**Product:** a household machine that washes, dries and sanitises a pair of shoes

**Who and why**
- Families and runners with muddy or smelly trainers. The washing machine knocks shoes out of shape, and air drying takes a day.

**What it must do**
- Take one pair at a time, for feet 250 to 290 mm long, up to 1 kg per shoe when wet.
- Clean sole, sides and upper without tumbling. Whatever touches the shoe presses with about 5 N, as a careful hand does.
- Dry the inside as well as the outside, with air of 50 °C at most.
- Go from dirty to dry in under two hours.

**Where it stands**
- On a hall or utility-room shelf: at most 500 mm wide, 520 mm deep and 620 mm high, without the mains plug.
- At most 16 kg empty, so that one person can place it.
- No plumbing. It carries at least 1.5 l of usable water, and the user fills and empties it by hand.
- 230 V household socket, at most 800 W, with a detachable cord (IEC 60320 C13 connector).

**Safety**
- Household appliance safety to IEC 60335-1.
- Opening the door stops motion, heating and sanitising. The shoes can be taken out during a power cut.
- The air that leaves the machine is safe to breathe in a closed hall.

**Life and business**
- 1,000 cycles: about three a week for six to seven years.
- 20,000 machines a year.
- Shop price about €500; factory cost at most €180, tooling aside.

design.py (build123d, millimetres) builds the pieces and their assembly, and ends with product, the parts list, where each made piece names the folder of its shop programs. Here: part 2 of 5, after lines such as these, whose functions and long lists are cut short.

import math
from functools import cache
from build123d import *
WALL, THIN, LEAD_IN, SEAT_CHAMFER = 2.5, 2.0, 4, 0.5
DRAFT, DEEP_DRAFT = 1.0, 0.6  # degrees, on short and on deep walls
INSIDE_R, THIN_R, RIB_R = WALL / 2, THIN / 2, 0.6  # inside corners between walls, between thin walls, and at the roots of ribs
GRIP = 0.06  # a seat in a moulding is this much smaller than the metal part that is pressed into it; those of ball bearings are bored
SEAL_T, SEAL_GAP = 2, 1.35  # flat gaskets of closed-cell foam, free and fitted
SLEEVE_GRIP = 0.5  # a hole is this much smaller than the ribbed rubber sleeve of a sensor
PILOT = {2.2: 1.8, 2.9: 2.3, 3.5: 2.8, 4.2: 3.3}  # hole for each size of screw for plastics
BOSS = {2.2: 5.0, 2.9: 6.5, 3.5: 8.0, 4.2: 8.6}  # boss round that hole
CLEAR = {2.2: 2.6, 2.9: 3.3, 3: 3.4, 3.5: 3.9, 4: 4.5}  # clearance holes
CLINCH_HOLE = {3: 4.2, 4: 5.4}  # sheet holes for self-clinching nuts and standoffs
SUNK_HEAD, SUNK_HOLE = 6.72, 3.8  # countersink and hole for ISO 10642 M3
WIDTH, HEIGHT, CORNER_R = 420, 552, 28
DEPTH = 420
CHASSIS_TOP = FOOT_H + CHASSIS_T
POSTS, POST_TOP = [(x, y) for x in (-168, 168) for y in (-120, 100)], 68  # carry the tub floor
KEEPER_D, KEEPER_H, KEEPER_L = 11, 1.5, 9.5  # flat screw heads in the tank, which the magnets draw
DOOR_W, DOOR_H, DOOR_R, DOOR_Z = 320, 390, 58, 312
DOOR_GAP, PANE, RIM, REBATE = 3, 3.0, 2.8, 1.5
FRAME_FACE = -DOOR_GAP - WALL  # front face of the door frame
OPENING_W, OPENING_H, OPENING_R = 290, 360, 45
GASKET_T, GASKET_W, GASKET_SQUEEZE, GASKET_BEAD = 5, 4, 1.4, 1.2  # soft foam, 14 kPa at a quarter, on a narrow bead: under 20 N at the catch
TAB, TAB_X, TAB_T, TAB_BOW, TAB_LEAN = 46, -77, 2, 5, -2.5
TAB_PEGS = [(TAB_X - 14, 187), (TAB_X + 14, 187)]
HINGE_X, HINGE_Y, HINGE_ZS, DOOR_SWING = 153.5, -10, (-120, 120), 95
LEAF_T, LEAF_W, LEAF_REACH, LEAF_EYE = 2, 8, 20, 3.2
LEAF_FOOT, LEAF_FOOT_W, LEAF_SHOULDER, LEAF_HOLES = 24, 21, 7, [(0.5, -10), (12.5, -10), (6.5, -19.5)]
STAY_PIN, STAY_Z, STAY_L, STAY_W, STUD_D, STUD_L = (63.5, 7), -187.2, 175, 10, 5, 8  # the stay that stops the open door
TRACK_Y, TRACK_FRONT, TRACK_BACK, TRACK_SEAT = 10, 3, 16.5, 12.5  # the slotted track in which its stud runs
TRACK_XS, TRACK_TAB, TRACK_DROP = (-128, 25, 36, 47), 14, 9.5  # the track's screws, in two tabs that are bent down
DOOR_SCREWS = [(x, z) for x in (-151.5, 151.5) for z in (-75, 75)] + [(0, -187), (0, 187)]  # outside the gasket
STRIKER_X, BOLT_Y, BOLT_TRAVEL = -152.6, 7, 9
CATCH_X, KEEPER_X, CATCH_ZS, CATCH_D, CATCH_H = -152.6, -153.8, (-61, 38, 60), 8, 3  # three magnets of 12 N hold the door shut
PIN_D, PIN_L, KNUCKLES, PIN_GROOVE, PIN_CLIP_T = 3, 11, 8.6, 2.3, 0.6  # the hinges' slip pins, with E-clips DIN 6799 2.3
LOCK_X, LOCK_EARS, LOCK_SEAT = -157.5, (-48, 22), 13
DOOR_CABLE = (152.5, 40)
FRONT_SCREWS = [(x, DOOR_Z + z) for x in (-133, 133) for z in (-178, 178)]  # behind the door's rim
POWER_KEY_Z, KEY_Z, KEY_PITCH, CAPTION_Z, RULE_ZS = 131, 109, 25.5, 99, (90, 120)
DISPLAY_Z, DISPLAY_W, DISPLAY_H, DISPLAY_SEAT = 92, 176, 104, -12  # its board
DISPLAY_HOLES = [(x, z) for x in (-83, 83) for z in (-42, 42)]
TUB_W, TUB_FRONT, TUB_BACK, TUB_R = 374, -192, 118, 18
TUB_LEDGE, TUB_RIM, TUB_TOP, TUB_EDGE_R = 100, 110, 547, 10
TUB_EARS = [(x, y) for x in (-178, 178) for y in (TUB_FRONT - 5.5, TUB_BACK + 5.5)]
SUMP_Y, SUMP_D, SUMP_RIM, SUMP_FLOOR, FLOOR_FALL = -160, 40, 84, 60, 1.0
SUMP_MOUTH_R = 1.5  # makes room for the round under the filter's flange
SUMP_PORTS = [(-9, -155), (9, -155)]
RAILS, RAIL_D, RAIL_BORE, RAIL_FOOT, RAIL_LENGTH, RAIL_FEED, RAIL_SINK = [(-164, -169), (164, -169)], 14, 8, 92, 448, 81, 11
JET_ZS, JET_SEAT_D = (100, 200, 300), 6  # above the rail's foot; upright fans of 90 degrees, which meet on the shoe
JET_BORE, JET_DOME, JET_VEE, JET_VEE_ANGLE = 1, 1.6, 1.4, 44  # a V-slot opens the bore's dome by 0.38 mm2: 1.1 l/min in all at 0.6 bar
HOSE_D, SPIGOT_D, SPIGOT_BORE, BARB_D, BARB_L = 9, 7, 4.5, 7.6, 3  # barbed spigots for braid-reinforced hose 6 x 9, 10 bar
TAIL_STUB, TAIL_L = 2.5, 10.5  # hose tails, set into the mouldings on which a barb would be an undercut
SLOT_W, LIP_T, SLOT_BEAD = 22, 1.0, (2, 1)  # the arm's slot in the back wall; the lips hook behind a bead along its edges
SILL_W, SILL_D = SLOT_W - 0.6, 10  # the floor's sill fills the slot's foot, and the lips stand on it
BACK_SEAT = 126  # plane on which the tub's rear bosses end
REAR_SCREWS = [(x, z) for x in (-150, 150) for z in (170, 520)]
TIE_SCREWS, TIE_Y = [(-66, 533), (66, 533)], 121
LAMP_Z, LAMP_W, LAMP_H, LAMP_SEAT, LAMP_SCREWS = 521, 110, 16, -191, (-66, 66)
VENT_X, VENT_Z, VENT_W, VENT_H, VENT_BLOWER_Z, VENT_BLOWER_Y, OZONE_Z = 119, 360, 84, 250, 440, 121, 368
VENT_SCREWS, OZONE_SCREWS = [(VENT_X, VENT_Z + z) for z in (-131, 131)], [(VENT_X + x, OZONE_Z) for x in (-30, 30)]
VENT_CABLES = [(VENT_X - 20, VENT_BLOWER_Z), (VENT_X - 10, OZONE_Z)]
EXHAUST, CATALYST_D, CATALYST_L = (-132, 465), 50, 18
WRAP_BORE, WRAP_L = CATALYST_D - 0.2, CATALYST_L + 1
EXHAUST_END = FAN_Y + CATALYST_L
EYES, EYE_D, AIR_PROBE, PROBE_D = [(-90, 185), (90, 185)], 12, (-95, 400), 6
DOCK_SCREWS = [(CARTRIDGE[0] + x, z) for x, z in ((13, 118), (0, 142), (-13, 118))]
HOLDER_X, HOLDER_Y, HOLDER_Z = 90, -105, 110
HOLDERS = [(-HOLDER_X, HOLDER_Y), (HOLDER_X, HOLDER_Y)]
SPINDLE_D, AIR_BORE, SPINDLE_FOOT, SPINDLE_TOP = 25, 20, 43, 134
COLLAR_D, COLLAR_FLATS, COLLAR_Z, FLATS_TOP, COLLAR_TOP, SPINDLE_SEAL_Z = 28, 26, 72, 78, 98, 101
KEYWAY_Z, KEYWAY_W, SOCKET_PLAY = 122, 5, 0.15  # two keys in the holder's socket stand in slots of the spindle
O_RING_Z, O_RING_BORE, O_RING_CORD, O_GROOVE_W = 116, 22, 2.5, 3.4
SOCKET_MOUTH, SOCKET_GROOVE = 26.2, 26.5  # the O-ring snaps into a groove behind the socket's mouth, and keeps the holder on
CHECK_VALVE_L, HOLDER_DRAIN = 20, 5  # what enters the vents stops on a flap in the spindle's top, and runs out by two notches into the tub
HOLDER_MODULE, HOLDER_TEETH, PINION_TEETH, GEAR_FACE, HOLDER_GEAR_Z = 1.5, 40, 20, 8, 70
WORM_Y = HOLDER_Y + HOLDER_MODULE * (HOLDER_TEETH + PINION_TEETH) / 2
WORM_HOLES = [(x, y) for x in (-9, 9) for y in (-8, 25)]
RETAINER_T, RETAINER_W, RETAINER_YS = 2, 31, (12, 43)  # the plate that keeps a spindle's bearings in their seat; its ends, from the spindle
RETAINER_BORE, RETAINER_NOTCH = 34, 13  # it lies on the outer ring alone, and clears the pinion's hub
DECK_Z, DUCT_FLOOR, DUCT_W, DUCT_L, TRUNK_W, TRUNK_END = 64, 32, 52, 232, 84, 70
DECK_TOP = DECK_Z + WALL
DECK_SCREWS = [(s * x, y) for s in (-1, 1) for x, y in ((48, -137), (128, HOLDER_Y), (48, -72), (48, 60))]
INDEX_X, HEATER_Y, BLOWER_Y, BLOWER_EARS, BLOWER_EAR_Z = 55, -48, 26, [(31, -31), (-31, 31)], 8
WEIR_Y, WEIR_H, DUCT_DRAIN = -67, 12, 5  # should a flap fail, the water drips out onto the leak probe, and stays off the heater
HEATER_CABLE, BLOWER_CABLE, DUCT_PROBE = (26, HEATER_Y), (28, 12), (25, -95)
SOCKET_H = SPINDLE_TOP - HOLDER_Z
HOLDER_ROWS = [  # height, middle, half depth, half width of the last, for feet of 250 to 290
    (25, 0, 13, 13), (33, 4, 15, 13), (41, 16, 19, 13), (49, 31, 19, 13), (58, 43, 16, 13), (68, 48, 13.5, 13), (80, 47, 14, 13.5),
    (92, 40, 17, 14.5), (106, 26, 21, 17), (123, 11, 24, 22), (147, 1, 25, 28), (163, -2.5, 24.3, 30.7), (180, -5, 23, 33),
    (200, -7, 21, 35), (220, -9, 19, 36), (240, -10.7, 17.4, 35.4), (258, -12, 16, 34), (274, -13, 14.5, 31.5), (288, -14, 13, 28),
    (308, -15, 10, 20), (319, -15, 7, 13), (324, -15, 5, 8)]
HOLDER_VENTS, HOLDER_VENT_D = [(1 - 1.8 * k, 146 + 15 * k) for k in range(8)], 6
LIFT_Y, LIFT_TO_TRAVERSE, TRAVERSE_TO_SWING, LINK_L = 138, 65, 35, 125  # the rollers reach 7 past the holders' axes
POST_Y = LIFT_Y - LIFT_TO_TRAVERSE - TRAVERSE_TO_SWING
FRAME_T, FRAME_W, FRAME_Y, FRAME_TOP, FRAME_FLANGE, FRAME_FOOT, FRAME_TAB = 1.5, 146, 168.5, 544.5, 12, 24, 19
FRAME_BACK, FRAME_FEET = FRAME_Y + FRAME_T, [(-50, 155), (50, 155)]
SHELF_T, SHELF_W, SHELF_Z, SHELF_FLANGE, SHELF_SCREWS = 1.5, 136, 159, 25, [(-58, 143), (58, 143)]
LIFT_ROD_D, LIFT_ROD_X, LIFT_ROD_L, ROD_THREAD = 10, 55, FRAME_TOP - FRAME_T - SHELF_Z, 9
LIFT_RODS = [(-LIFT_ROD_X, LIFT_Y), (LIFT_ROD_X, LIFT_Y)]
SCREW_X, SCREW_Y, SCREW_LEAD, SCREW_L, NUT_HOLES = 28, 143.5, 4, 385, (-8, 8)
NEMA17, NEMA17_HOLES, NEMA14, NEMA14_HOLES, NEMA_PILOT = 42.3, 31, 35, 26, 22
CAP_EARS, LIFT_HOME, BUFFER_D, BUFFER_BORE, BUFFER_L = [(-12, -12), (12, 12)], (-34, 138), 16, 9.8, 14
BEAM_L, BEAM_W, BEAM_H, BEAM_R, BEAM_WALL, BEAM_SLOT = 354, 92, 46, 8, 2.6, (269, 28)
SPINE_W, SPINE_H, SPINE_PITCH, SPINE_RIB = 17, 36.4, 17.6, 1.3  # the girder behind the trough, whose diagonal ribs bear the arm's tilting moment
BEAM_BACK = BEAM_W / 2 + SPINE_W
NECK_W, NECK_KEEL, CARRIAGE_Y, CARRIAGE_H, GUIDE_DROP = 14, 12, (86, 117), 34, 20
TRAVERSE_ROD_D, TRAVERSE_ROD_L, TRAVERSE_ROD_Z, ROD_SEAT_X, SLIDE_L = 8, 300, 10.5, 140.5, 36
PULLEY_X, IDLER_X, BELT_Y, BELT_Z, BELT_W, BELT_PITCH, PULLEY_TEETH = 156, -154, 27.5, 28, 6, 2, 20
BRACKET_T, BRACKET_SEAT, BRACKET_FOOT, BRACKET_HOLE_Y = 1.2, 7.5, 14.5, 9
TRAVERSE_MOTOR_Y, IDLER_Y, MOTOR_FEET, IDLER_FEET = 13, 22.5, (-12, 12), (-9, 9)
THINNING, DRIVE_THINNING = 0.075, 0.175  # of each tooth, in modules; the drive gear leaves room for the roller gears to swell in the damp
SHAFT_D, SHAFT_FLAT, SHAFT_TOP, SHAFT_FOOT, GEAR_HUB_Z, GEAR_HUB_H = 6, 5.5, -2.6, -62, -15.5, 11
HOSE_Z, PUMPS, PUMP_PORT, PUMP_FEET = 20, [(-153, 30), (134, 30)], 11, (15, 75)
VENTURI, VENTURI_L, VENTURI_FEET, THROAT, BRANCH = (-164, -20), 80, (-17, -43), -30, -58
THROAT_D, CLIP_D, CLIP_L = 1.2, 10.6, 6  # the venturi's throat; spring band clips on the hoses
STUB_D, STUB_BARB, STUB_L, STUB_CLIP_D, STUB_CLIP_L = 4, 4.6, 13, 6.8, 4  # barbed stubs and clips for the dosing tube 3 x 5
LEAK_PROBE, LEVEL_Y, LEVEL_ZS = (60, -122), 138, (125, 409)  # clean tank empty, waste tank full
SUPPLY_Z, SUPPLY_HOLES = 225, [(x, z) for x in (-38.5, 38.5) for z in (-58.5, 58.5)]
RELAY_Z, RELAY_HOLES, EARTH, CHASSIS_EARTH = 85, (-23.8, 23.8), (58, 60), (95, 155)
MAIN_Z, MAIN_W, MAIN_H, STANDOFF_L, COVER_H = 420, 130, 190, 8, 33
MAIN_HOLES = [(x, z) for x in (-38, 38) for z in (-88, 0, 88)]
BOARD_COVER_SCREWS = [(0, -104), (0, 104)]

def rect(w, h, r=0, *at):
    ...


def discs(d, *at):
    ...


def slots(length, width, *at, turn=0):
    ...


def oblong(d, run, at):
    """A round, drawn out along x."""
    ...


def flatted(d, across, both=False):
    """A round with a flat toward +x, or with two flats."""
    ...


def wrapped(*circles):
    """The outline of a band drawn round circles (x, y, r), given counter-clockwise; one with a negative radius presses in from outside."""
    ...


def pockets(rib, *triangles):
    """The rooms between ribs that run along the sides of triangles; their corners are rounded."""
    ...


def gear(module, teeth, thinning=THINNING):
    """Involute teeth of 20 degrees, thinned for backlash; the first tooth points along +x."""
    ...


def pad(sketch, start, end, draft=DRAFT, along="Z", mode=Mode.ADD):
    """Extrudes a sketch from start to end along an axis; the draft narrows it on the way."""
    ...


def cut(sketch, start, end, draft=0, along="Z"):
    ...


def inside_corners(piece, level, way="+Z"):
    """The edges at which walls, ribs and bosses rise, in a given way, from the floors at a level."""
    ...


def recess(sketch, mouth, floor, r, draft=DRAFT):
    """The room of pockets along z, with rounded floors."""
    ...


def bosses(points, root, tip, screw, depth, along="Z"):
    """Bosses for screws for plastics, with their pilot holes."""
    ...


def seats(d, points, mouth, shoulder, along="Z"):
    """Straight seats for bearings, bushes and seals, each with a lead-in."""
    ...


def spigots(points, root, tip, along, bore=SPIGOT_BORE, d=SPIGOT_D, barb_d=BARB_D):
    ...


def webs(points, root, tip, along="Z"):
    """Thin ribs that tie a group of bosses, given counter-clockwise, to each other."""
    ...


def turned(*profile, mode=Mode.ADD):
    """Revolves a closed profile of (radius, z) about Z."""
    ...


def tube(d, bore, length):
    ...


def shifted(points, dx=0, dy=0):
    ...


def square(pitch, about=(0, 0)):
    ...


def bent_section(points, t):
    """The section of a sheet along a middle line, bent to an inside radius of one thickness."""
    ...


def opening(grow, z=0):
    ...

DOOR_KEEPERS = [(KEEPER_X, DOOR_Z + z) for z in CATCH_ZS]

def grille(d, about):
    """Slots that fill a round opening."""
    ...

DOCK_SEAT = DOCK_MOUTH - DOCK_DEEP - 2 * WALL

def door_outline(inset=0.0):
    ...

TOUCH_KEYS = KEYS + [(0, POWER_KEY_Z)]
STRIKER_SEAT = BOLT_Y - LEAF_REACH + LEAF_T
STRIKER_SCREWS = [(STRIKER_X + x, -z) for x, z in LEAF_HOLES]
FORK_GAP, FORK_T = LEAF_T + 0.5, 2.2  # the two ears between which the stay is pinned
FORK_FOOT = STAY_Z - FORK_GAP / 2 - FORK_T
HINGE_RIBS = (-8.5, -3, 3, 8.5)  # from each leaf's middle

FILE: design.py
@cache
def make_door_frame():
    raised, (u, v) = GASKET_T - DOOR_GAP, STAY_PIN
    with BuildPart() as fork:
        pad(rect(40, FORK_T, 0, *[(u, STAY_Z + side * (FORK_GAP + FORK_T) / 2) for side in (-1, 1)]), -DOOR_GAP, v + 5, 0.5, "Y")
        pad(wrapped((u - 14, -DOOR_GAP - 1, 1), (u + 14, -DOOR_GAP - 1, 1), (u, v, 4.5)), FORK_FOOT - 1, STAY_Z + 5, 0, "Z", Mode.INTERSECT)
        cut(discs(3 - GRIP, STAY_PIN), FORK_FOOT - 1, STAY_Z + 5)
    with BuildPart() as pan:
        pad(door_outline(REBATE + 0.15), -DOOR_GAP, FRAME_FACE, 0, "Y")
        pad(opening(-1), -DOOR_GAP, raised, 5, "Y")
        cut(opening(-1 - WALL), FRAME_FACE, raised - WALL, 5, "Y")
        fillet(inside_corners(pan, raised - WALL, "-Y"), INSIDE_R)
        fillet(inside_corners(pan, -DOOR_GAP, "+Y"), RIB_R)  # small, as the gasket lies in this corner
    with BuildPart() as frame:
        pad(opening(-1.5), raised - WALL, raised - 1, 0, "Y")
        pad(rect(OPENING_W - 6, 1.5, 0, *[(0, z) for z in (-75, -35, 10)]), raised - WALL, FRAME_FACE - 4, DRAFT, "Y")
        pad(rect(277, THIN, 0, (0, -146)) + rect(259, THIN, 0, (0, -162)), raised - WALL, HINGE_Y - 3.4, 0.5, "Y")
        for z, reach in zip(HINGE_ZS, (285, 42)):  # ribs behind the hinges; the lower ones cross the pan, and bear the stay's pull
            pad(rect(reach, THIN, 0, *[(HINGE_X - 11 - reach / 2, z + rib) for rib in HINGE_RIBS]), raised - WALL, HINGE_Y - 3.6, 0.5, "Y")
        bosses(shifted(DISPLAY_HOLES, 0, DISPLAY_Z), raised - WALL, DISPLAY_SEAT, 2.9, 10, "Y")
        pad(rect(6 * KEY_PITCH - 9, 1.6, 0, (0, KEY_Z)) + rect(KEY_PITCH, 1.6, 0, TOUCH_KEYS[-1]), raised - WALL, DISPLAY_SEAT, 0.5, "Y")  # back the board at its keys
        fillet(inside_corners(frame, raised - WALL, "-Y"), RIB_R)
        add(pan.part)
        for x, z in STRIKER_SCREWS:
            bosses([(x, z)], raised - WALL if x > STRIKER_X + 10 else FRAME_FACE, STRIKER_SEAT, 2.9, 6.6, "Y")
        add(fork.part)
        for length, z, root in ((15, -183, FRAME_FACE), (49, -152.5, raised - WALL)):  # ribs that lead the stay's pull into the pan
            pad(rect(1.6, length, 0, *[(u + x, z) for x in (-12, 0, 12)]), root, FRAME_FACE - 6, 0.5, "Y")
        cut(discs(CLEAR[2.9], *DOOR_SCREWS), -DOOR_GAP, FRAME_FACE, 0, "Y")
        pad(discs(4, *TAB_PEGS), FRAME_FACE, FRAME_FACE - 5, DRAFT, "Y")
        for z in HINGE_ZS:  # a pair of knuckles for each leaf
            pad(rect(9, THIN, 0, *[(HINGE_X - 7.5, z + rib) for rib in HINGE_RIBS]), -DOOR_GAP, HINGE_Y - 3.6, 0.5, "Y")
            pad(rect(3, 18, 0, (HINGE_X - 5.9, z)), FRAME_FACE, HINGE_Y - 3.8, 0.5, "Y")
            pad(rect(LEAF_W, 3.1, 0, (HINGE_X, z - 2.75), (HINGE_X, z + 2.75)), -DOOR_GAP, HINGE_Y - 4, 0.5, "Y")
            cut(rect(14, LEAF_T + 0.4, 0, (HINGE_X + 2.6, z)), -DOOR_GAP, FRAME_FACE, 0, "Y")
            cut(discs(PIN_D + 0.1, (HINGE_X, HINGE_Y)), z - 5, z + 5)
        cut(rect(14, 2.6, 0, (STRIKER_X - 2.7, 0)), -DOOR_GAP, FRAME_FACE, 0, "Y")
        cut(rect(12, 6, 2.5, (DOOR_CABLE[0] + 3.5, DOOR_CABLE[1])), -DOOR_GAP, FRAME_FACE, 0, "Y")  # open to the edge: the cable is laid in with its plugs on
        cut(discs(CATCH_D + 0.1, *[(CATCH_X, z) for z in CATCH_ZS]), -DOOR_GAP, -KEEPER_H - CATCH_H, 0, "Y")
    return frame.part


@cache
def make_door_gasket():
    with BuildPart() as gasket:
        pad(opening(GASKET_W - 0.8), 0, GASKET_T, 0)
        cut(opening(-0.8), 0, GASKET_T)
    return gasket.part


TAB_ROOT = TAB_PEGS[0][1] - 8
TAB_LENGTH = DOOR_H / 2 + TAB - TAB_ROOT


def tab_line(z):
    """The tab's side view at a depth z: flat in the door, then bowed out to its tip."""
    leave = TAB_LENGTH - TAB + 1
    Line((0, z), (leave, z))
    ThreePointArc((leave, z), ((leave + TAB_LENGTH) / 2, z + TAB_BOW), (TAB_LENGTH, z + TAB_LEAN))


@cache
def make_pull_tab():
    with BuildPart() as tab:
        with BuildSketch(Plane.YZ):
            with BuildLine():
                tab_line(0)
                tab_line(TAB_T)
                Line((0, 0), (0, TAB_T))
                Line((TAB_LENGTH, TAB_LEAN), (TAB_LENGTH, TAB_LEAN + TAB_T))
            make_face()
        extrude(amount=TAB / 2, both=True)
        cut(discs(4, *shifted(TAB_PEGS, -TAB_X, -TAB_ROOT)), 0, TAB_T)
    return tab.part


def leaf_ear():
    neck = rect(LEAF_W, LEAF_REACH - LEAF_SHOULDER, 0, (0, -(LEAF_REACH + LEAF_SHOULDER) / 2))
    return neck + discs(LEAF_W, (0, -LEAF_REACH)) - discs(LEAF_EYE, (0, -LEAF_REACH))


@cache
def make_hinge_leaf():
    """Two carry the door, and a third is its striker. The foot's back lies at y = 0, the ear's middle at z = 0."""
    with BuildPart() as leaf:
        pad(bent_section([(-LEAF_T / 2, -LEAF_FOOT), (-LEAF_T / 2, 0), (-LEAF_SHOULDER, 0)], LEAF_T), -LEAF_W / 2, LEAF_FOOT_W - LEAF_W / 2, 0, "X")
        pad(leaf_ear(), -LEAF_T / 2, LEAF_T / 2, 0)
        cut(discs(CLEAR[2.9], *LEAF_HOLES), 0, -LEAF_T, 0, "Y")
    return leaf.part


def stud_x(angle):
    """Where the stay's stud lies in its track when the door is open by an angle."""
    pin = Vector(HINGE_X, HINGE_Y) + (Vector(STAY_PIN) - Vector(HINGE_X, HINGE_Y)).rotate(Axis.Z, angle)
    return pin.X - math.sqrt(STAY_L ** 2 - (TRACK_Y - pin.Y) ** 2)


@cache
def make_stay():
    """Its stud lies at the origin."""
    with BuildPart() as stay:
        pad(slots(STAY_L + STAY_W, STAY_W, (STAY_L / 2, 0)), 0, LEAF_T, 0)
        cut(discs(STUD_D) + discs(LEAF_EYE, (STAY_L, 0)), 0, LEAF_T)
    return stay.part


TRACK_TOP = STAY_Z - LEAF_T / 2 - 0.2
TRACK_BEND = TRACK_SEAT - 2 * LEAF_T  # the tabs leave the flat here
TRACK_TABS = [(TRACK_XS[0] - 6, TRACK_XS[0] + 6), (TRACK_XS[1] - 6, TRACK_XS[-1] + 6)]


def track_plan():
    """The flat part, with a relief beside each tab. The stud meets the slot's end when the door is open."""
    (left, inner_left), (inner_right, right) = TRACK_TABS
    start, end, wide = stud_x(0) - 2.5, stud_x(DOOR_SWING) - 0.15, STUD_D + 0.3
    with BuildSketch() as sketch:
        add(rect(right - left, TRACK_BEND - TRACK_FRONT, 0, ((left + right) / 2, (TRACK_FRONT + TRACK_BEND) / 2)))
        add(rect(inner_right - inner_left - 2 * LEAF_T, TRACK_BACK - TRACK_FRONT, 1, ((inner_left + inner_right) / 2, (TRACK_FRONT + TRACK_BACK) / 2)))
        add(rect(76, TRACK_BEND, 2, (7, TRACK_BEND / 2)))  # reaches into the front panel's notch where the stud strikes
        add(slots(end - start + wide, wide, ((start + end) / 2, TRACK_Y)), mode=Mode.SUBTRACT)
    return sketch.sketch


@cache
def make_stay_track():
    """Its top lies at z = 0."""
    t = LEAF_T
    with BuildPart() as track:
        pad(track_plan(), 0, -t, 0)
        for start, end in TRACK_TABS:
            pad(bent_section([(TRACK_FRONT, -t / 2), (TRACK_SEAT - t / 2, -t / 2), (TRACK_SEAT - t / 2, -TRACK_TAB)], t), start, end, 0, "X")
        cut(discs(CLEAR[2.9], *[(x, -TRACK_DROP) for x in TRACK_XS]), TRACK_SEAT, TRACK_SEAT - t, 0, "Y")
    return track.part


# ---------------------------------------------------------------- tub
def tub_outline(grow=0.0):
    return rect(TUB_W + 2 * grow, TUB_BACK - TUB_FRONT + 2 * grow, TUB_R + grow, (0, (TUB_FRONT + TUB_BACK) / 2))


def lean(z):
    """How far the tub's walls have leant in at a height."""
    return (z - TUB_RIM) * math.tan(math.radians(DEEP_DRAFT))


def floor_z(x, y):
    """Height of the tub's floor, which falls to the sump."""
    return SUMP_RIM + (math.hypot(x, y - SUMP_Y) - SUMP_D / 2) * math.tan(math.radians(FLOOR_FALL))


def above_floor(drop):
    with BuildPart() as room:
        turned((0, SUMP_RIM - drop), (SUMP_D / 2 - 2, floor_z(SUMP_D / 2 - 2, SUMP_Y) - drop), (WIDTH, floor_z(WIDTH, SUMP_Y) - drop), (WIDTH, HEIGHT), (0, HEIGHT))
    return Pos(0, SUMP_Y, 0) * Rot(0, 0, 100) * room.part


@cache
def make_tub_floor():
    sump, seal_z = (0, SUMP_Y), SPINDLE_SEAL_Z
    with BuildPart() as room:
        pad(tub_outline(-3), TUB_LEDGE, SUMP_FLOOR)
        add(above_floor(0), mode=Mode.INTERSECT)
        pad(tub_outline(0.3), TUB_RIM, TUB_LEDGE)
    with BuildPart() as floor:
        pad(tub_outline(-0.5), TUB_LEDGE - WALL, SUMP_FLOOR)
        add(above_floor(WALL), mode=Mode.INTERSECT)
        pad(tub_outline(0.3 + WALL), TUB_RIM, TUB_LEDGE - WALL)
        bosses(TUB_EARS, TUB_RIM, TUB_LEDGE - 3, 3.5, 0.1)
        pad(rect(5, 7, 0, *[(x, y - math.copysign(5.5, y)) for x, y in TUB_EARS]), TUB_RIM, TUB_LEDGE)
        cut(discs(PILOT[3.5], *TUB_EARS), TUB_RIM, TUB_LEDGE - 1.5, 0.5)
        add(room.part, mode=Mode.SUBTRACT)
        level = floor_z(0, TUB_BACK - SILL_D) - 1
        pad(rect(SILL_W, SILL_D + 1, 0, (0, TUB_BACK + (1 - SILL_D) / 2)), level, TUB_RIM, 0.5)
        cut(rect(SILL_W - 2 * WALL, 2 * (SILL_D - WALL), 1, (0, TUB_BACK)), level - 4, TUB_RIM - WALL, DRAFT)
        pad(discs(SUMP_D + 2 * WALL, sump), SUMP_RIM - 1, SUMP_FLOOR - WALL)
        cut(discs(SUMP_D, sump), SUMP_RIM + 1, SUMP_FLOOR, DRAFT)
        fillet(floor.edges().filter_by_position(Axis.Z, SUMP_RIM - 0.1, SUMP_RIM + 0.1).filter_by(GeomType.CIRCLE), SUMP_MOUTH_R)
        cut(discs(SPIGOT_D, *SUMP_PORTS), SUMP_FLOOR, SUMP_FLOOR - WALL)
        level = floor_z(*HOLDERS[0]) - 1
        pad(discs(41, *HOLDERS), level, seal_z + 7)  # raised bosses, with a lip seal in the top
        cut(discs(36, *HOLDERS), level - 4, seal_z - THIN, DRAFT)
        cut(discs(31, *HOLDERS), seal_z - THIN, seal_z)
        seats(35, HOLDERS, seal_z + 7, seal_z)
        level = floor_z(*RAILS[0]) - 1
        pad(discs(RAIL_D - 1, *RAILS), level, RAIL_FOOT)
        pad(discs(RAIL_BORE + 0.06, *RAILS), RAIL_FOOT, RAIL_FOOT + 9, 0)
        pad(discs(RAIL_D - 2, *RAILS), level, RAIL_FEED)
        cut(discs(SPIGOT_BORE, *RAILS), RAIL_FOOT + 9, RAIL_FEED, 0.5)
        cut(discs(SPIGOT_D, *RAILS), RAIL_FEED, RAIL_FEED + TAIL_STUB)
        for points, tip in ((DECK_SCREWS, DECK_TOP), (POSTS, POST_TOP)):
            for point in points:
                bosses([point], floor_z(*point) - 1, tip, 3.5, floor_z(*point) - WALL - tip)
    return floor.part


LEAF_SEAT = -DEPTH / 2 + HINGE_Y + LEAF_REACH
HINGE_SCREWS = [point for z in HINGE_ZS for point in shifted(LEAF_HOLES, HINGE_X, DOOR_Z + z)]
TRACK_SCREWS = [(x, DOOR_Z + TRACK_TOP - TRACK_DROP) for x in TRACK_XS]
LOCK_SCREWS = [(LOCK_X, DOOR_Z + z) for z in LOCK_EARS]
VENT_BLOWER_SCREWS = [(VENT_X - x, VENT_BLOWER_Z + z) for x, z in BLOWER_EARS]


def wall_bosses(points, tip, screw):
    """Bosses on the outside of the tub's front or back wall; their holes stop short of the wet side."""
    for x, z in points:
        wall = TUB_FRONT + lean(z) if tip < 0 else TUB_BACK - lean(z)
        bosses([(x, z)], wall - math.copysign(1, tip), tip, screw, abs(tip - wall) + 1, "Y")


def tub_shape(grow, foot, flat):
    """The tub's wall, grown outward; behind the arm's slot, over the width 'flat', it runs straight up to the roof."""
    outline, top = tub_outline(grow - lean(foot)), TUB_TOP + grow
    with BuildPart() as corner:
        pad(outline, foot, top, DEEP_DRAFT)
        pad(rect(flat, 40, 0, (0, TUB_BACK)), top - 2 * TUB_EDGE_R, top, 0, "Z", Mode.INTERSECT)
    with BuildPart() as shape:
        pad(outline, foot, top, DEEP_DRAFT)
        fillet(shape.edges().group_by(Axis.Z)[-1], TUB_EDGE_R + grow)
        add(corner.part)
    return shape.part


def tub_room(grow=0.0):
    return tub_shape(grow - WALL, TUB_LEDGE, SLOT_W + 18 + 2 * grow)


PEG_END = RAIL_FOOT + RAIL_LENGTH - 7


@cache
def make_tub():
    front, back = TUB_FRONT + lean(TUB_TOP) + 1, TUB_BACK - lean(TUB_TOP) - 1  # roots of what stands on the two walls
    mouth = -DEPTH / 2 - DOOR_GAP + GASKET_T - GASKET_SQUEEZE
    shoulder = mouth + GASKET_SQUEEZE + 0.1
    with BuildPart() as bead:
        pad(tub_outline(SLOT_BEAD[1]), TUB_RIM, TUB_TOP, DEEP_DRAFT)
        pad(rect(SLOT_W + 2 * SLOT_BEAD[0], 20, 0, (0, TUB_BACK)), TUB_RIM, TUB_TOP, 0, "Z", Mode.INTERSECT)
    with BuildPart() as tub:
        add(tub_shape(0, TUB_RIM, SLOT_W + 18 + 2 * WALL))
        add(bead.part)
        pad(tub_outline(), TUB_RIM, TUB_LEDGE + SEAL_GAP)
        pad(slots(20, 10, *[(x, y - math.copysign(5, y)) for x, y in TUB_EARS], turn=90), TUB_RIM, TUB_RIM + 3, 0)
        pad(opening(2.9, DOOR_Z), front, shoulder, 0.5, "Y")  # collar for the door's gasket
        pad(rect(LAMP_W + 8, LAMP_H + 8, 6, (0, LAMP_Z)), front, LAMP_SEAT + SEAL_GAP, DRAFT, "Y")
        pad(rect(VENT_W, VENT_H, 10, (VENT_X, VENT_Z)), back, BACK_SEAT - SEAL_GAP, DRAFT, "Y")
        pad(discs(CATALYST_D + 8, EXHAUST), back, EXHAUST_END, 0.5, "Y")
        with BuildPart(mode=Mode.SUBTRACT) as hollows:  # these two are rims; the wall stays between them
            pad(rect(VENT_W - 5, VENT_H - 5, 7.5, (VENT_X, VENT_Z)), BACK_SEAT, back - 2, DRAFT, "Y")
            pad(discs(CATALYST_D + 3, EXHAUST), EXHAUST_END, back - 2, 0.5, "Y")
            cut(tub_outline(), TUB_RIM, TUB_TOP, DEEP_DRAFT)
        pad(discs(CATALYST_D + 6, (VENT_X, VENT_BLOWER_Z)), back, VENT_BLOWER_Y, DRAFT, "Y")
        pad(discs(EYE_D + 5, *EYES), back, BACK_SEAT - 7, DRAFT, "Y")
        pad(discs(PROBE_D + 5, AIR_PROBE), back, BACK_SEAT - 7, DRAFT, "Y")
        add(tub_room(), mode=Mode.SUBTRACT)
        cut(opening(0.2, DOOR_Z), shoulder, front + 4, 0.5, "Y")
        pad(opening(0.7 + GASKET_BEAD, DOOR_Z) - opening(0.7, DOOR_Z), shoulder, mouth, 0, "Y")
        cut(rect(LAMP_W, LAMP_H, 2, (0, LAMP_Z)), LAMP_SEAT, front + 4, DRAFT, "Y")
        cut(rect(SLOT_W, 20, 0, (0, TUB_BACK - 4)), TUB_LEDGE, TUB_TOP - WALL)
        cut(rect(3, 8, 0, (EXHAUST[0], EXHAUST[1] + CATALYST_D / 2 + 2)), EXHAUST_END, EXHAUST_END - 3, 0, "Y")  # for the fan's lead
        cut(discs(CATALYST_D, (VENT_X, VENT_BLOWER_Z)), VENT_BLOWER_Y, TUB_BACK - lean(VENT_BLOWER_Z) + 0.3, DRAFT, "Y")
        for centre in ((VENT_X, VENT_BLOWER_Z), EXHAUST):
            cut(grille(CATALYST_D - 2, centre), TUB_BACK, back - 4, 0, "Y")
        cut(slots(62, 4, *[(VENT_X, z) for z in range(240, 331, 10)]), TUB_BACK, back - 4, 0, "Y")  # the lowest drains the duct
        cut(discs(EYE_D - SLEEVE_GRIP, *EYES), BACK_SEAT, back - 4, 0, "Y")
        cut(discs(PROBE_D - SLEEVE_GRIP, AIR_PROBE), BACK_SEAT, back - 4, 0, "Y")
        cut(discs(CLEAR[3.5], *TUB_EARS), TUB_RIM, TUB_RIM + 3)
        pad(discs(RAIL_BORE + 0.06, *RAILS), TUB_TOP - WALL, PEG_END, 0)  # pegs that plug the spray rails; their cones find them from 4 off
        pad(discs(RAIL_BORE + 0.06, *RAILS), PEG_END, PEG_END - 6, 25)
        cut(discs(4, *RAILS), TUB_TOP, PEG_END - 1, DRAFT)
        wall_bosses(DOOR_KEEPERS, -DEPTH / 2, 4.2)
        wall_bosses(DOCK_SCREWS, DOCK_SEAT, 2.9)
        wall_bosses(FRONT_SCREWS, -DEPTH / 2 + 5.5, 2.9)
        for z in HINGE_ZS:
            webs(shifted(LEAF_HOLES[::-1], HINGE_X, DOOR_Z + z), TUB_FRONT + lean(DOOR_Z + z) + 1, LEAF_SEAT + 0.5, "Y")
        wall_bosses(HINGE_SCREWS, LEAF_SEAT, 2.9)
        pad(rect(TRACK_XS[-1] - TRACK_XS[1], 1.6, 0, TRACK_SCREWS[2]), TUB_FRONT + 1, TRACK_SEAT + 0.5 - DEPTH / 2, 0.5, "Y")
        wall_bosses(TRACK_SCREWS, TRACK_SEAT - DEPTH / 2, 2.9)
        wall_bosses(LOCK_SCREWS, -DEPTH / 2 + LOCK_SEAT, 2.9)
        wall_bosses([(x, LAMP_Z) for x in LAMP_SCREWS], LAMP_SEAT - 4, 2.9)
        wall_bosses(REAR_SCREWS, BACK_SEAT, 3.5)
        wall_bosses(VENT_SCREWS + OZONE_SCREWS, BACK_SEAT, 2.9)
        wall_bosses(VENT_BLOWER_SCREWS, VENT_BLOWER_Y + BLOWER_EAR_Z, 2.9)
        wall_bosses(TIE_SCREWS, TIE_Y, 2.9)
    return tub.part


@cache
def make_tub_gasket():
    with BuildPart() as gasket:
        pad(tub_outline(), 0, SEAL_T, 0)
        cut(tub_outline(-3) + rect(SILL_W - 0.4, SILL_D, 0, (0, TUB_BACK)), 0, SEAL_T)  # its ends butt against the sill
    return gasket.part


LIP_LENGTH, LIP_Z = TUB_TOP - WALL - TUB_RIM - 0.1, (TUB_TOP - WALL + TUB_RIM) / 2  # from the floor's rim to the roof


def lip_section():
    """An edge trim for the wall's edge at x = 0, with +y outside. Its jaws pinch the wall by 0.25 a side, and the outer one hooks behind the bead.
    The lip leans into the tub and presses on its fellow; the arm's neck bends it aside."""
    grip, jaw, pinch, hook, over = 7, 2, WALL / 2 - 0.25, SLOT_BEAD[0] + 0.1, WALL / 2 + SLOT_BEAD[1]
    reach, tip, slant = SLOT_W / 2 + 0.1, -5, 1.2 * LIP_T
    return [(0, over), (-hook, over), (-hook, pinch), (-grip, pinch), (-grip, pinch + jaw), (-hook - 1, over + 1.6), (jaw, over + 1.6), (jaw, over),
            (reach, tip + slant), (reach, tip), (jaw, over - slant), (jaw, -pinch - jaw), (-grip, -pinch - jaw), (-grip, -pinch), (0, -pinch)]


@cache
def make_slot_lip():
    with BuildPart() as lip:
        with BuildSketch():
            Polygon(*lip_section()[::-1], align=None)
        extrude(amount=LIP_LENGTH / 2, both=True)
    return lip.part


@cache
def make_lamp_lens():
    """A clear trough for the LED bar; its flange seats at y = 0."""
    with BuildPart() as lens:
        pad(rect(LAMP_W + 8, LAMP_H + 8, 6), -4, 0, DRAFT, "Y")
        pad(slots(24, 8, *[(x - math.copysign(8, x), 0) for x in LAMP_SCREWS]), -4, -6, 0, "Y")
        pad(rect(LAMP_W - 0.8, LAMP_H - 0.8, 2), 0, 5.5, DRAFT, "Y")
        cut(rect(LAMP_W - 4.4, LAMP_H - 4.4, 1), -6, 3.5, DRAFT, "Y")
        cut(discs(CLEAR[2.9], *[(x, 0) for x in LAMP_SCREWS]), -4, -6, 0, "Y")
    return lens.part


@cache
def make_lamp_gasket():
    with BuildPart() as gasket:
        pad(rect(LAMP_W + 7, LAMP_H + 7, 5.5), 0, SEAL_T, 0)
        cut(rect(LAMP_W, LAMP_H, 2), 0, SEAL_T)
    return gasket.part


VENT_DEEP, GROMMET_HOLE = 24, 8  # a two-way plug passes the hole


@cache
def make_vent_duct():
    """Covers the circulating blower and the ozone generator; its rim lies at y = 0."""
    deep, ears = VENT_DEEP, shifted(VENT_SCREWS, -VENT_X, -VENT_Z)
    with BuildPart() as duct:
        pad(rect(VENT_W, VENT_H, 10), 0, deep, DRAFT, "Y")
        fillet(duct.edges().group_by(Axis.Y)[-1], 3)
        pad(slots(20, 10, *[(x, z - math.copysign(5, z)) for x, z in ears], turn=90), 0, THIN, 0, "Y")
        cut(rect(VENT_W - 2 * THIN, VENT_H - 2 * THIN, 8), 0, deep - THIN, DRAFT, "Y")
        cut(discs(CLEAR[2.9], *ears), 0, THIN, 0, "Y")
        cut(discs(GROMMET_HOLE + 5, *shifted(VENT_CABLES, -VENT_X, -VENT_Z)), deep, deep - 1, 0, "Y")  # seats for the grommets
        cut(discs(GROMMET_HOLE, *shifted(VENT_CABLES, -VENT_X, -VENT_Z)), deep - THIN, deep, 0, "Y")
    return duct.part


@cache
def make_vent_gasket():
    with BuildPart() as gasket:
        pad(rect(VENT_W + 1, VENT_H + 1, 10.5), 0, SEAL_T, 0)
        cut(rect(VENT_W - 6, VENT_H - 6, 7), 0, SEAL_T)
    return gasket.part


@cache
def make_catalyst_wrap():
    return tube(WRAP_BORE + 2 * SEAL_T, WRAP_BORE, WRAP_L)


@cache
def make_spray_rail():
    with BuildPart() as rail:
        pad(discs(RAIL_D), 0, RAIL_LENGTH, 0)
        cut(discs(RAIL_BORE), 0, RAIL_LENGTH)
        for end, way in ((0, 1), (RAIL_LENGTH, -1)):
            cut(discs(RAIL_SINK), end, end + way * (RAIL_SINK - RAIL_BORE) / 2, 45)
        cut(discs(JET_SEAT_D, *[(0, z) for z in JET_ZS]), 0, RAIL_D, 0, "X")
    return rail.part


def jet_vee():
    half = (3.5 - JET_VEE) * math.tan(math.radians(JET_VEE_ANGLE / 2))
    with BuildPart() as vee:
        with BuildSketch(Plane.YZ):
            Polygon((0, JET_VEE), (half, 3.5), (-half, 3.5), align=None)
        extrude(amount=5, both=True)
    return vee.part


@cache
def make_jet():
    """A flat-fan nozzle; the fan lies along x, as do the flats by which it is set."""
    seat, r = JET_SEAT_D / 2 + 0.03, JET_BORE / 2
    with BuildPart() as jet:
        turned((0, 3), (3.6, 3), (4, 2.4), (4, 0), (seat, 0), (seat, -3.8), (seat - 0.4, -4.4), (1.6, -4.4), (1.5, -0.4), (r, 0.8), (r, JET_DOME), (0, JET_DOME))
        with Locations((0, 0, JET_DOME)):
            Sphere(r, arc_size1=0, align=(Align.CENTER, Align.CENTER, Align.MIN), mode=Mode.SUBTRACT)
        add(jet_vee(), mode=Mode.SUBTRACT)
        cut(rect(9, 2, 0, (0, -4), (0, 4)), 3, 1)
    return jet.part

@cache
def make_filter():
    """A basket with a grip; its flange lies on the sump's rim at z = 0."""
    deep = 18
    with BuildPart() as basket:
        pad(discs(SUMP_D + 8), 0, 1.6, 0)
        pad(discs(SUMP_D - 0.2), 0, -deep)
        fillet(inside_corners(basket, 0, "-Z"), THIN_R)
        add(recess(discs(SUMP_D - 3.6), 1.6, -deep + 3, THIN_R), mode=Mode.SUBTRACT)
        cut(discs(SUMP_D - 8), -deep + 3, -deep)
        cut(discs(SUMP_D - 5 - GRIP), -deep, -deep + 1.2)
        pad(rect(SUMP_D - 5.4, 1.8), -deep + 1.2, -deep + 3, 0)
        pad(rect(18, 1.8), -deep + 3, 1.6, 0.5)
    return basket.part


def venturi_passage(grow=0.0):
    bore = [(2.5, 0), (2.2, THROAT + 8), (THROAT_D / 2, THROAT + 2), (THROAT_D / 2, THROAT - 2), (2.2, BRANCH + 5), (2.5, -VENTURI_L)]
    with BuildPart() as passage:
        with BuildSketch():
            Polygon((0, -VENTURI_L), (0, 0), *shifted(bore, grow), align=None)
        revolve(axis=Axis.Y)
    return passage.part


@cache
def make_venturi():
    """Water enters at y = 0; the throat draws in air and solution; one outlet goes to each spray rail."""
    foot = CHASSIS_TOP - HOSE_Z
    with BuildPart() as venturi:
        pad(discs(9), -12, -VENTURI_L + 12, 0, "Y")
        spigots([(0, 0)], -12, 0, "Y", 0)
        spigots([(0, 0)], 12 - VENTURI_L, -VENTURI_L, "Y", 0)
        pad(discs(7, *[(0, y) for y in VENTURI_FEET]), 0, foot)
        spigots([(BRANCH, 0)], 0, 16, "X", 0)
        for side in (-1, 1):
            spigots([(THROAT, 0)], 0, side * STUB_L, "X", 0, STUB_D, STUB_BARB)
        add(venturi_passage(), mode=Mode.SUBTRACT)
        cut(discs(4, (BRANCH, 0)), 16, 0, 0.5, "X")
        for side in (-1, 1):
            cut(discs(1.6, (THROAT, 0)), side * STUB_L, 0, 1.6, "X")
        cut(discs(PILOT[2.9], *[(0, y) for y in VENTURI_FEET]), foot, foot + 9.5, 0.5)
    return venturi.part


# ---------------------------------------------------------------- holder drives and drying air
def duct_outline(grow=0.0):
    with BuildSketch() as sketch:
        add(rect(DUCT_L + 2 * grow, DUCT_W + 2 * grow, 20 + grow, (0, HOLDER_Y)))
        add(rect(TRUNK_W + 2 * grow, TRUNK_END - HOLDER_Y + 2 * grow, 8 + grow, (0, (TRUNK_END + HOLDER_Y) / 2)))
        fillet(sketch.vertices().sort_by_distance((0, HOLDER_Y + DUCT_W / 2, 0))[:2], 3 - grow)
    return sketch.sketch


def deck_outline():
    """The duct's outline with an ear for each screw."""
    with BuildSketch() as sketch:
        add(duct_outline(1))
        for x, y in DECK_SCREWS:
            add(slots(26 + PILOT_RUN, 11 + PILOT_RUN, (x, y + 7.5), turn=90) if y < HOLDER_Y else slots(26, 11, (x - math.copysign(7.5, x), y)))
    return sketch.sketch


WORMS = [(x, WORM_Y) for x, _ in HOLDERS]
WORM_SCREWS = [point for worm in WORMS for point in shifted(WORM_HOLES, *worm)]
RETAINER_SCREWS, WORM_REAR_SCREWS = WORM_SCREWS[::2], WORM_SCREWS[1::2]
INDEX_SCREWS = [(-INDEX_X, HOLDER_Y), (INDEX_X, HOLDER_Y)]
LOWER_BEARING_Z, UPPER_BEARING_Z, TOWER_FOOT = SPINDLE_FOOT + 2, DECK_TOP - 7, SPINDLE_FOOT
SPACER_D, SPACER_BORE, SPACER_L = 36, 33, UPPER_BEARING_Z - LOWER_BEARING_Z - 7
DECK_PILOTS = [(x, y) for x, y in DECK_SCREWS if y < HOLDER_Y]
PILOT_SEAT, PILOT_RUN = 7.6, 1.2  # the second pilot is this much longer, toward the first: the two mouldings shrink differently


@cache
def make_drive_deck():
    nodes = [(x, HOLDER_Y + 15 * (-1) ** k) for k, x in enumerate((-78, -70, -40, -13, 13, 40, 70, 78))]
    with BuildPart() as deck:
        pad(deck_outline(), DECK_Z, DECK_TOP, 0)
        pad(rect(38, 60, 5, *shifted(WORMS, 0, 2)), DECK_Z, DECK_TOP, 0)
        pad(rect(THIN, 52, 0, *[(x + d, y + 4) for x, y in WORMS for d in (-17.5, 17.5)]), DECK_TOP, DECK_TOP + 2.5, 0)
        pad(rect(2 * HOLDER_X - 20, 32, 0, (0, HOLDER_Y)), DECK_Z, DECK_Z - 10)  # a lattice girder between the towers
        add(recess(pockets(1.6, *[nodes[k:k + 3] for k in range(6)]), DECK_Z - 10, DECK_Z, RIB_R), mode=Mode.SUBTRACT)
        pad(discs(42.6, *HOLDERS), DECK_Z, TOWER_FOOT)  # both sealed 6805 bearings of a spindle lie in one bore, with a spacer between them
        fillet([e for e in inside_corners(deck, DECK_Z, "-Z") if abs(e.center().Y - HOLDER_Y) > 15 or abs(e.center().X) > HOLDER_X], INSIDE_R)
        fillet(inside_corners(deck, DECK_TOP), 0.4)
        seats(37 - GRIP, HOLDERS, DECK_TOP, LOWER_BEARING_Z)
        cut(discs(33, *HOLDERS), LOWER_BEARING_Z, TOWER_FOOT)
        for at, run in zip(DECK_PILOTS, (0, PILOT_RUN)):  # a round and an oblong pilot on two bosses of the tub's floor centre the spindles in their seals
            pad(oblong(10.8, run, at), DECK_TOP, DECK_TOP + 3)
            cut(oblong(PILOT_SEAT, run, at), DECK_TOP + 3, DECK_TOP)
            cut(oblong(PILOT_SEAT + 2 * SEAT_CHAMFER, run, at), DECK_TOP + 3, DECK_TOP + 3 - SEAT_CHAMFER, 45)
        pad(discs(BOSS[2.9], *INDEX_SCREWS), DECK_Z, DECK_Z - 7.5)
        cut(discs(PILOT[2.9], *INDEX_SCREWS), DECK_TOP, DECK_Z - 6, 0.5)
        cut(discs(11, *WORMS), DECK_Z, DECK_TOP)
        cut(discs(CLEAR[3], *WORM_SCREWS), DECK_Z, DECK_TOP)
        cut(discs(CLEAR[3.5], *DECK_SCREWS), DECK_Z, DECK_TOP)
    return deck.part


@cache
def make_bearing_spacer():
    return tube(SPACER_D, SPACER_BORE, SPACER_L)


RETAINER_HOLES = shifted(WORM_HOLES[::2], 0, WORM_Y - HOLDER_Y)


@cache
def make_bearing_retainer():
    """Slides in under the wheel, between the deck's ribs, and is held by two of the motor's screws. The spindle stands at the origin."""
    near, far = RETAINER_YS
    with BuildPart() as retainer:
        with BuildSketch() as outline:
            add(rect(RETAINER_W, far - near, 0, (0, (near + far) / 2)))
            add(discs(RETAINER_BORE) + discs(RETAINER_NOTCH, (0, WORM_Y - HOLDER_Y)), mode=Mode.SUBTRACT)
            fillet(outline.vertices(), RETAINER_T / 2)
        extrude(amount=RETAINER_T)
        with Locations(*[(*at, RETAINER_T) for at in RETAINER_HOLES]):
            CounterSinkHole(SUNK_HOLE / 2, SUNK_HEAD / 2, counter_sink_angle=90)
    return retainer.part


DUCT_BLOWER_SCREWS = shifted(BLOWER_EARS, 0, BLOWER_Y)
HEATER_SIZE = (76, 24, 29.8)


@cache
def make_air_duct():
    floor = DUCT_FLOOR + THIN
    with BuildPart() as duct:
        pad(duct_outline(), DECK_Z - THIN, DUCT_FLOOR)
        fillet(duct.edges().group_by(Axis.Z)[0], THIN_R + THIN)
        pad(deck_outline(), DECK_Z, DECK_Z - THIN, 0)
        fillet(inside_corners(duct, DECK_Z - THIN, "-Z"), RIB_R)
        cut(duct_outline(-THIN), DECK_Z, floor, DRAFT)
        pad(rect(TRUNK_W - THIN - 1, 1.5, 0, (0, WEIR_Y)), floor, floor + WEIR_H)
        fillet(inside_corners(duct, floor), THIN_R)
        ribs = [(x, HEATER_Y + y) for x in (-37.3, 37.3) for y in (-13.2, 13.2)]
        pad(rect(6.6, THIN, 0, *ribs), floor, DECK_Z - 1, 0.5)  # the heater slides down between these
        fillet([e for e in duct.edges() if e.length > HEATER_SIZE[1] and HEATER_SIZE[0] < 2 * abs(e.center().X) < TRUNK_W - 2 * THIN
                and abs(e.center().Y - HEATER_Y) < HEATER_SIZE[1] and floor + THIN < e.center().Z < DECK_Z - THIN], RIB_R)
        pad(rect(THIN, THIN, 0, (-39.1, HEATER_Y), (39.1, HEATER_Y)), floor, DECK_Z - 1, 0.5)
        cut(discs(DUCT_DRAIN, *shifted([(0, -2), (0, 6)], *LEAK_PROBE)), DUCT_FLOOR, floor)
        bosses(DUCT_BLOWER_SCREWS, floor, floor + BLOWER_EAR_Z, 2.9, 8.5)
        cut(discs(48, (0, BLOWER_Y)), DUCT_FLOOR, floor)
        cut(discs(8, HEATER_CABLE, BLOWER_CABLE), DUCT_FLOOR, floor)
        cut(discs(PROBE_D - SLEEVE_GRIP, DUCT_PROBE), DUCT_FLOOR, floor)
        cut(discs(CLEAR[3.5], *DECK_SCREWS), DECK_Z, DECK_Z - THIN)
    return duct.part


def spindle_profile():
    """The outside from foot to top, as (radius, z)."""
    r, collar = SPINDLE_D / 2, COLLAR_D / 2
    return [(r - 0.6, SPINDLE_FOOT), (r, SPINDLE_FOOT + 1.5), (r, COLLAR_Z), (collar, COLLAR_Z), (collar, COLLAR_TOP),
            (r, COLLAR_TOP), (r, SPINDLE_TOP - 1.5), (r - 0.6, SPINDLE_TOP)]


@cache
def make_spindle():
    with BuildPart() as spindle:
        turned(*spindle_profile(), (AIR_BORE / 2, SPINDLE_TOP), (AIR_BORE / 2, SPINDLE_FOOT))
        cut(rect(4, COLLAR_D, 0, (-COLLAR_FLATS / 2 - 2, 0), (COLLAR_FLATS / 2 + 2, 0)), COLLAR_Z, FLATS_TOP)
        cut(slots(24, KEYWAY_W, (0, KEYWAY_Z + 12 - KEYWAY_W / 2), turn=90), -SPINDLE_D, SPINDLE_D, 0, "Y")
        cut(discs(COLLAR_D) - discs(O_RING_BORE), O_RING_Z - O_GROOVE_W / 2, O_RING_Z + O_GROOVE_W / 2)
    return spindle.part


INDEX_MAGNET, INDEX_SEAT = (0, 21), HOLDER_GEAR_Z + 5.5


@cache
def make_holder_wheel():
    top = HOLDER_GEAR_Z + GEAR_FACE
    with BuildPart() as wheel:
        pad(gear(HOLDER_MODULE, HOLDER_TEETH), HOLDER_GEAR_Z, top, 0)
        cut(discs(51), top, HOLDER_GEAR_Z + WALL, DRAFT)
        pad(discs(COLLAR_D + 5), HOLDER_GEAR_Z + WALL, top)
        fillet(inside_corners(wheel, HOLDER_GEAR_Z + WALL), INSIDE_R)
        bosses([INDEX_MAGNET], HOLDER_GEAR_Z + WALL, INDEX_SEAT, 2.2, INDEX_SEAT - HOLDER_GEAR_Z)
        pad(discs(COLLAR_D + 0.6), HOLDER_GEAR_Z, DECK_TOP)
        cut(discs(SPINDLE_D + 0.1), DECK_TOP, COLLAR_Z)
        cut(flatted(COLLAR_D - GRIP, COLLAR_FLATS - GRIP, True), COLLAR_Z, top)  # between collar and upper bearing it can't walk
    return wheel.part


def d_bore(mouth, end):
    """A light press fit on a 6 mm shaft with one flat, after a tapered lead-in."""
    seat = mouth + math.copysign(LEAD_IN, end - mouth)
    cut(flatted(SHAFT_D + 0.25, SHAFT_FLAT + 0.25), mouth, seat, 2)
    cut(flatted(SHAFT_D - 0.06, SHAFT_FLAT - 0.06), seat, end)


def shaft_gear(module, teeth, hub, high, thinning=THINNING):
    """A moulded gear for a 6 mm D-shaft: its hub starts at z = 0 and its teeth at z = hub."""
    rim = module * (teeth - 2.5) - 5
    with BuildPart() as wheel:
        pad(gear(module, teeth, thinning), hub, hub + GEAR_FACE, 0)
        if rim > 14:
            cut(discs(rim), hub + GEAR_FACE, hub + WALL, DRAFT)
        pad(discs(11), hub, 0)
        pad(discs(11), hub, high)
        if rim > 20:
            fillet(inside_corners(wheel, hub + WALL), INSIDE_R)
        d_bore(0, high)
    return wheel.part


@cache
def make_holder_pinion():
    return shaft_gear(HOLDER_MODULE, PINION_TEETH, 2.5, 10.5)


def last(wall=0.0):
    """Half of the shoe last, lofted through half ovals; with a wall, the room inside it."""
    sections, below = [], 1.0 * bool(wall)
    for k, (z, x, deep, wide) in enumerate(HOLDER_ROWS):
        before, after = HOLDER_ROWS[max(k - 1, 0)], HOLDER_ROWS[min(k + 1, len(HOLDER_ROWS) - 1)]
        slopes = [(b - a) / (after[0] - before[0]) for a, b in zip(before, after)]
        deep -= wall * math.hypot(1, slopes[1]) * (1.2 if k else 1)
        wide -= wall * math.hypot(1, slopes[3])
        z -= 2 * below if k == 0 else wall * (k == len(HOLDER_ROWS) - 1)
        points = [(x + deep * math.cos(i * math.pi / 8), (wide + below) * math.sin(i * math.pi / 8) - below, z) for i in range(9)]
        arch = Edge.make_spline(points, [(-0.04, 1, 0), (-0.04, -1, 0)], parameters=list(range(9)))
        sections.append(Wire([arch, Edge.make_line(points[-1], points[0])]))
    return Solid.make_loft(sections)


DRAIN_REACH = 20


@cache
def make_holder_half():
    """Half of a hollow last with a keyed socket; the seam lies at y = 0."""
    bore, r, key = (SPINDLE_D + SOCKET_PLAY) / 2, SPINDLE_D / 2 + 2.6, SPINDLE_TOP - KEYWAY_Z + 1.5
    mouth, groove, ring = SOCKET_MOUTH / 2, SOCKET_GROOVE / 2, O_RING_Z - HOLDER_Z
    with BuildPart() as half:
        with BuildSketch(Plane.XZ):
            Polygon((0, 0), (r, 0), (r, SOCKET_H + 1), (r - 1, SOCKET_H + 2), (0, SOCKET_H + 2), align=None)
        revolve(axis=Axis.Z, revolution_arc=180)
        add(last())
        with Locations(Rot(0, 0, -90)):
            Cylinder(bore, 2 * SOCKET_H, mode=Mode.SUBTRACT)
        add(last(THIN), mode=Mode.SUBTRACT)
        turned((0, 0), (mouth + 1, 0), (mouth, 1.7), (mouth, ring - 1.8), (groove, ring - 1.2), (groove, ring + 1.2), (bore, ring + 2), (0, ring + 2), mode=Mode.SUBTRACT)
        turned((0, SOCKET_H), (10.9, SOCKET_H), (10.9, SOCKET_H + 1), (0, SOCKET_H + 1), mode=Mode.SUBTRACT)  # room for the check valve's flange
        pad(slots(key, KEYWAY_W - 0.05, (0, SOCKET_H - key / 2), turn=90), bore + 1, bore - 1.8, 0.5, "Y")
        cut(rect(HOLDER_DRAIN, HOLDER_DRAIN, 0, (0, SOCKET_H + HOLDER_DRAIN / 2)), -DRAIN_REACH, DRAIN_REACH, 0, "X")
        cut(discs(HOLDER_VENT_D, *HOLDER_VENTS), 20, 45, 0, "Y")
    return half.part


@cache
def make_holder_other_half():
    with BuildPart() as half:
        add(make_holder_half())
        mirror(about=Plane.XZ, mode=Mode.REPLACE)
    return half.part


# ---------------------------------------------------------------- lift
FRAME_FLANGE_ZS, TAB_X0 = (12, FRAME_TOP - 6), 60  # ends of the side flanges; inner edge of the tabs
TOP_SHELF_HOLES = [(CLEAR[4], LIFT_RODS), (14, [(SCREW_X, SCREW_Y)]), (CLEAR[2.9], shifted(CAP_EARS, SCREW_X, SCREW_Y)), (CLINCH_HOLE[3], [LIFT_HOME])]
WEB_NUTS_M3 = shifted(BOARD_COVER_SCREWS, 0, MAIN_Z)
WEB_NUTS_M4 = [(x, RELAY_Z) for x in RELAY_HOLES] + [EARTH]
KEY_HOLES = [(x - math.copysign(2.5, x), z) for x, z in TIE_SCREWS]  # the driver reaches the tie screws through these
WEB_HOLES = [(CLINCH_HOLE[4], SHELF_SCREWS + WEB_NUTS_M4), (CLINCH_HOLE[3], shifted(MAIN_HOLES, 0, MAIN_Z) + WEB_NUTS_M3),
             (CLEAR[3], shifted(SUPPLY_HOLES, 0, SUPPLY_Z)), (7, KEY_HOLES)]
WEB_WINDOW = (56, 90, 6)  # behind the power supply


@cache
def make_rear_frame():
    t, half = FRAME_T, FRAME_W / 2
    web, top, foot, tab = FRAME_Y + t / 2, FRAME_TOP - t / 2, CHASSIS_TOP + t / 2, TIE_Y + t / 2
    with BuildPart() as frame:
        pad(bent_section([(FRAME_BACK - FRAME_FOOT, foot), (web, foot), (web, top), (TIE_Y + 2 * t, top)], t), 2 * t - half, half - 2 * t, 0, "X")
        flange = FRAME_BACK - FRAME_FLANGE
        pad(bent_section([(t / 2 - half, flange), (t / 2 - half, web), (half - t / 2, web), (half - t / 2, flange)], t), *FRAME_FLANGE_ZS, 0)
        for side in (-1, 1):  # tabs that tie the frame to the tub
            pad(bent_section([(TIE_Y + 4 * t, top), (tab, top), (tab, FRAME_TOP - FRAME_TAB)], t), side * TAB_X0, side * (half - 2 * t), 0, "X")
        for d, points in WEB_HOLES:
            cut(discs(d, *points), FRAME_Y, FRAME_BACK, 0, "Y")
        cut(rect(*WEB_WINDOW, (0, SUPPLY_Z)), FRAME_Y, FRAME_BACK, 0, "Y")
        for d, points in TOP_SHELF_HOLES:
            cut(discs(d, *points), FRAME_TOP - t, FRAME_TOP)
        cut(discs(CLEAR[2.9], *TIE_SCREWS), TIE_Y, TIE_Y + t, 0, "Y")
        cut(discs(CLINCH_HOLE[4], *FRAME_FEET), CHASSIS_TOP, CHASSIS_TOP + t)
    return frame.part


SHELF_HOLES = [(CLEAR[4], LIFT_RODS), (NEMA_PILOT + 0.5, [(SCREW_X, SCREW_Y)]), (CLEAR[3], square(NEMA17_HOLES, (SCREW_X, SCREW_Y)))]
SHELF_FRONT = 122


@cache
def make_motor_shelf():
    t = SHELF_T
    with BuildPart() as shelf:
        pad(bent_section([(SHELF_FRONT, SHELF_Z - t / 2), (FRAME_Y - t / 2, SHELF_Z - t / 2), (FRAME_Y - t / 2, SHELF_Z - SHELF_FLANGE)], t),
            -SHELF_W / 2, SHELF_W / 2, 0, "X")
        fillet(shelf.edges().group_by(Axis.Y)[0].filter_by(Axis.Z) + shelf.edges().group_by(Axis.Z)[0].filter_by(Axis.Y), 1)
        for d, points in SHELF_HOLES:
            cut(discs(d, *points), SHELF_Z - t, SHELF_Z)
        cut(discs(CLEAR[4], *SHELF_SCREWS), FRAME_Y - t, FRAME_Y, 0, "Y")
    return shelf.part


ROD_DRILL, ROD_DRILL_DEPTH, ROD_CHAMFER = 3.3, 13, 0.5


@cache
def make_lift_rod():
    r, c, core = LIFT_ROD_D / 2, ROD_CHAMFER, ROD_DRILL / 2
    end = [(0, ROD_DRILL_DEPTH + 1), (core, ROD_DRILL_DEPTH), (core, ROD_THREAD), (2, ROD_THREAD), (2, 0), (r - c, 0), (r, c)]  # tapped M4
    with BuildPart() as rod:
        turned(*end, *[(x, LIFT_ROD_L - z) for x, z in end[::-1]])
    return rod.part


@cache
def make_traverse_rod():
    with BuildPart() as rod:
        Cylinder(TRAVERSE_ROD_D / 2, TRAVERSE_ROD_L)
        chamfer(rod.edges().filter_by(GeomType.CIRCLE), ROD_CHAMFER)
    return rod.part


@cache
def make_buffer():
    return tube(BUFFER_D, BUFFER_BORE, BUFFER_L)


@cache
def make_bearing_cap():
    """Holds the lead screw's 608 bearing up against the top shelf, whose underside is z = 0."""
    with BuildPart() as cap:
        pad(discs(27), 0, -9)
        pad(discs(BOSS[2.9] + 1.5, *CAP_EARS), 0, -10)
        seats(22 - GRIP, [(0, 0)], 0, -7)
        cut(discs(17), -7, -9)
        cut(discs(PILOT[2.9], *CAP_EARS), 0, -10, 0.5)
    return cap.part


# ---------------------------------------------------------------- beam and slide
GUIDES = shifted(LIFT_RODS, 0, -POST_Y)
NUT = (SCREW_X, SCREW_Y - POST_Y)
LIFT_MAGNET, LIFT_MAGNET_SEAT = (LIFT_HOME[0] + 9, LIFT_HOME[1] - POST_Y), CARRIAGE_H + 6
MOTOR_FOOT_SCREWS = [(PULLEY_X + x, TRAVERSE_MOTOR_Y + BRACKET_HOLE_Y) for x in MOTOR_FEET]
IDLER_FOOT_SCREWS = [(IDLER_X + x, IDLER_Y - BRACKET_HOLE_Y) for x in IDLER_FEET]
ROD_SEATS = [(x, y) for x in (-ROD_SEAT_X, ROD_SEAT_X) for y in (-TRAVERSE_TO_SWING, TRAVERSE_TO_SWING)]
NECK_END = CARRIAGE_Y[0] + 4
NECK_CABLES = [(2.3, 43), (-2.3, 44), (-2.3, 40.2)]  # traverse motor, traverse home, head
SPINE_EDGES = (BEAM_W / 2 - 1.2, BEAM_BACK - 1.6)  # middle lines of the spine's two walls
TRAY_SCREWS = [(side * (NECK_W / 2 - 1 + k * SPINE_PITCH), SPINE_EDGES[1] - 4.1) for side in (-1, 1) for k in (1, 5)]


def beam_outline(grow=0.0):
    return rect(BEAM_L + 2 * grow, BEAM_W + SPINE_W + 2 * grow, BEAM_R + grow, (0, SPINE_W / 2))


def spine_pockets():
    """Between a zigzag of ribs from the neck to each end."""
    front, back = SPINE_EDGES
    with BuildSketch() as sketch:
        for side in (-1, 1):
            nodes = [(side * (NECK_W / 2 - 1 + k * SPINE_PITCH), SPINE_EDGES[1 - k % 2]) for k in range(9)]
            nodes = [(nodes[0][0], front), *nodes, (nodes[-1][0], front)]
            add(pockets(SPINE_RIB, *[nodes[k:k + 3] for k in range(9)]))
            start, end = abs(nodes[-1][0]) + SPINE_RIB / 2, BEAM_L / 2 - BEAM_WALL
            add(rect(end - start, back - front - SPINE_RIB, 5, (side * (start + end) / 2, (front + back) / 2)))
            add(rect(end - start, 8, 1, (side * (start + end) / 2, front + SPINE_RIB / 2 + 4)))
    return sketch.sketch


def carriage_pockets(width, depth):
    """One on each side, and one between the two ribs that carry the neck's walls on to the carriage's back."""
    middle, rib, bay = sum(CARRIAGE_Y) / 2, 1.5, (width - NECK_W) / 2
    with BuildSketch() as sketch:
        for side in (-1, 1):
            add(rect(bay, depth, 7, (side * (NECK_W + bay) / 2, middle)))
            add(rect(bay / 2, depth, 1.5, (side * (NECK_W / 2 + bay / 4), middle)))
        add(rect(NECK_W - 2 * rib, middle + depth / 2 - NECK_END, 1.5, (0, (middle + depth / 2 + NECK_END) / 2)))
    return sketch.sketch
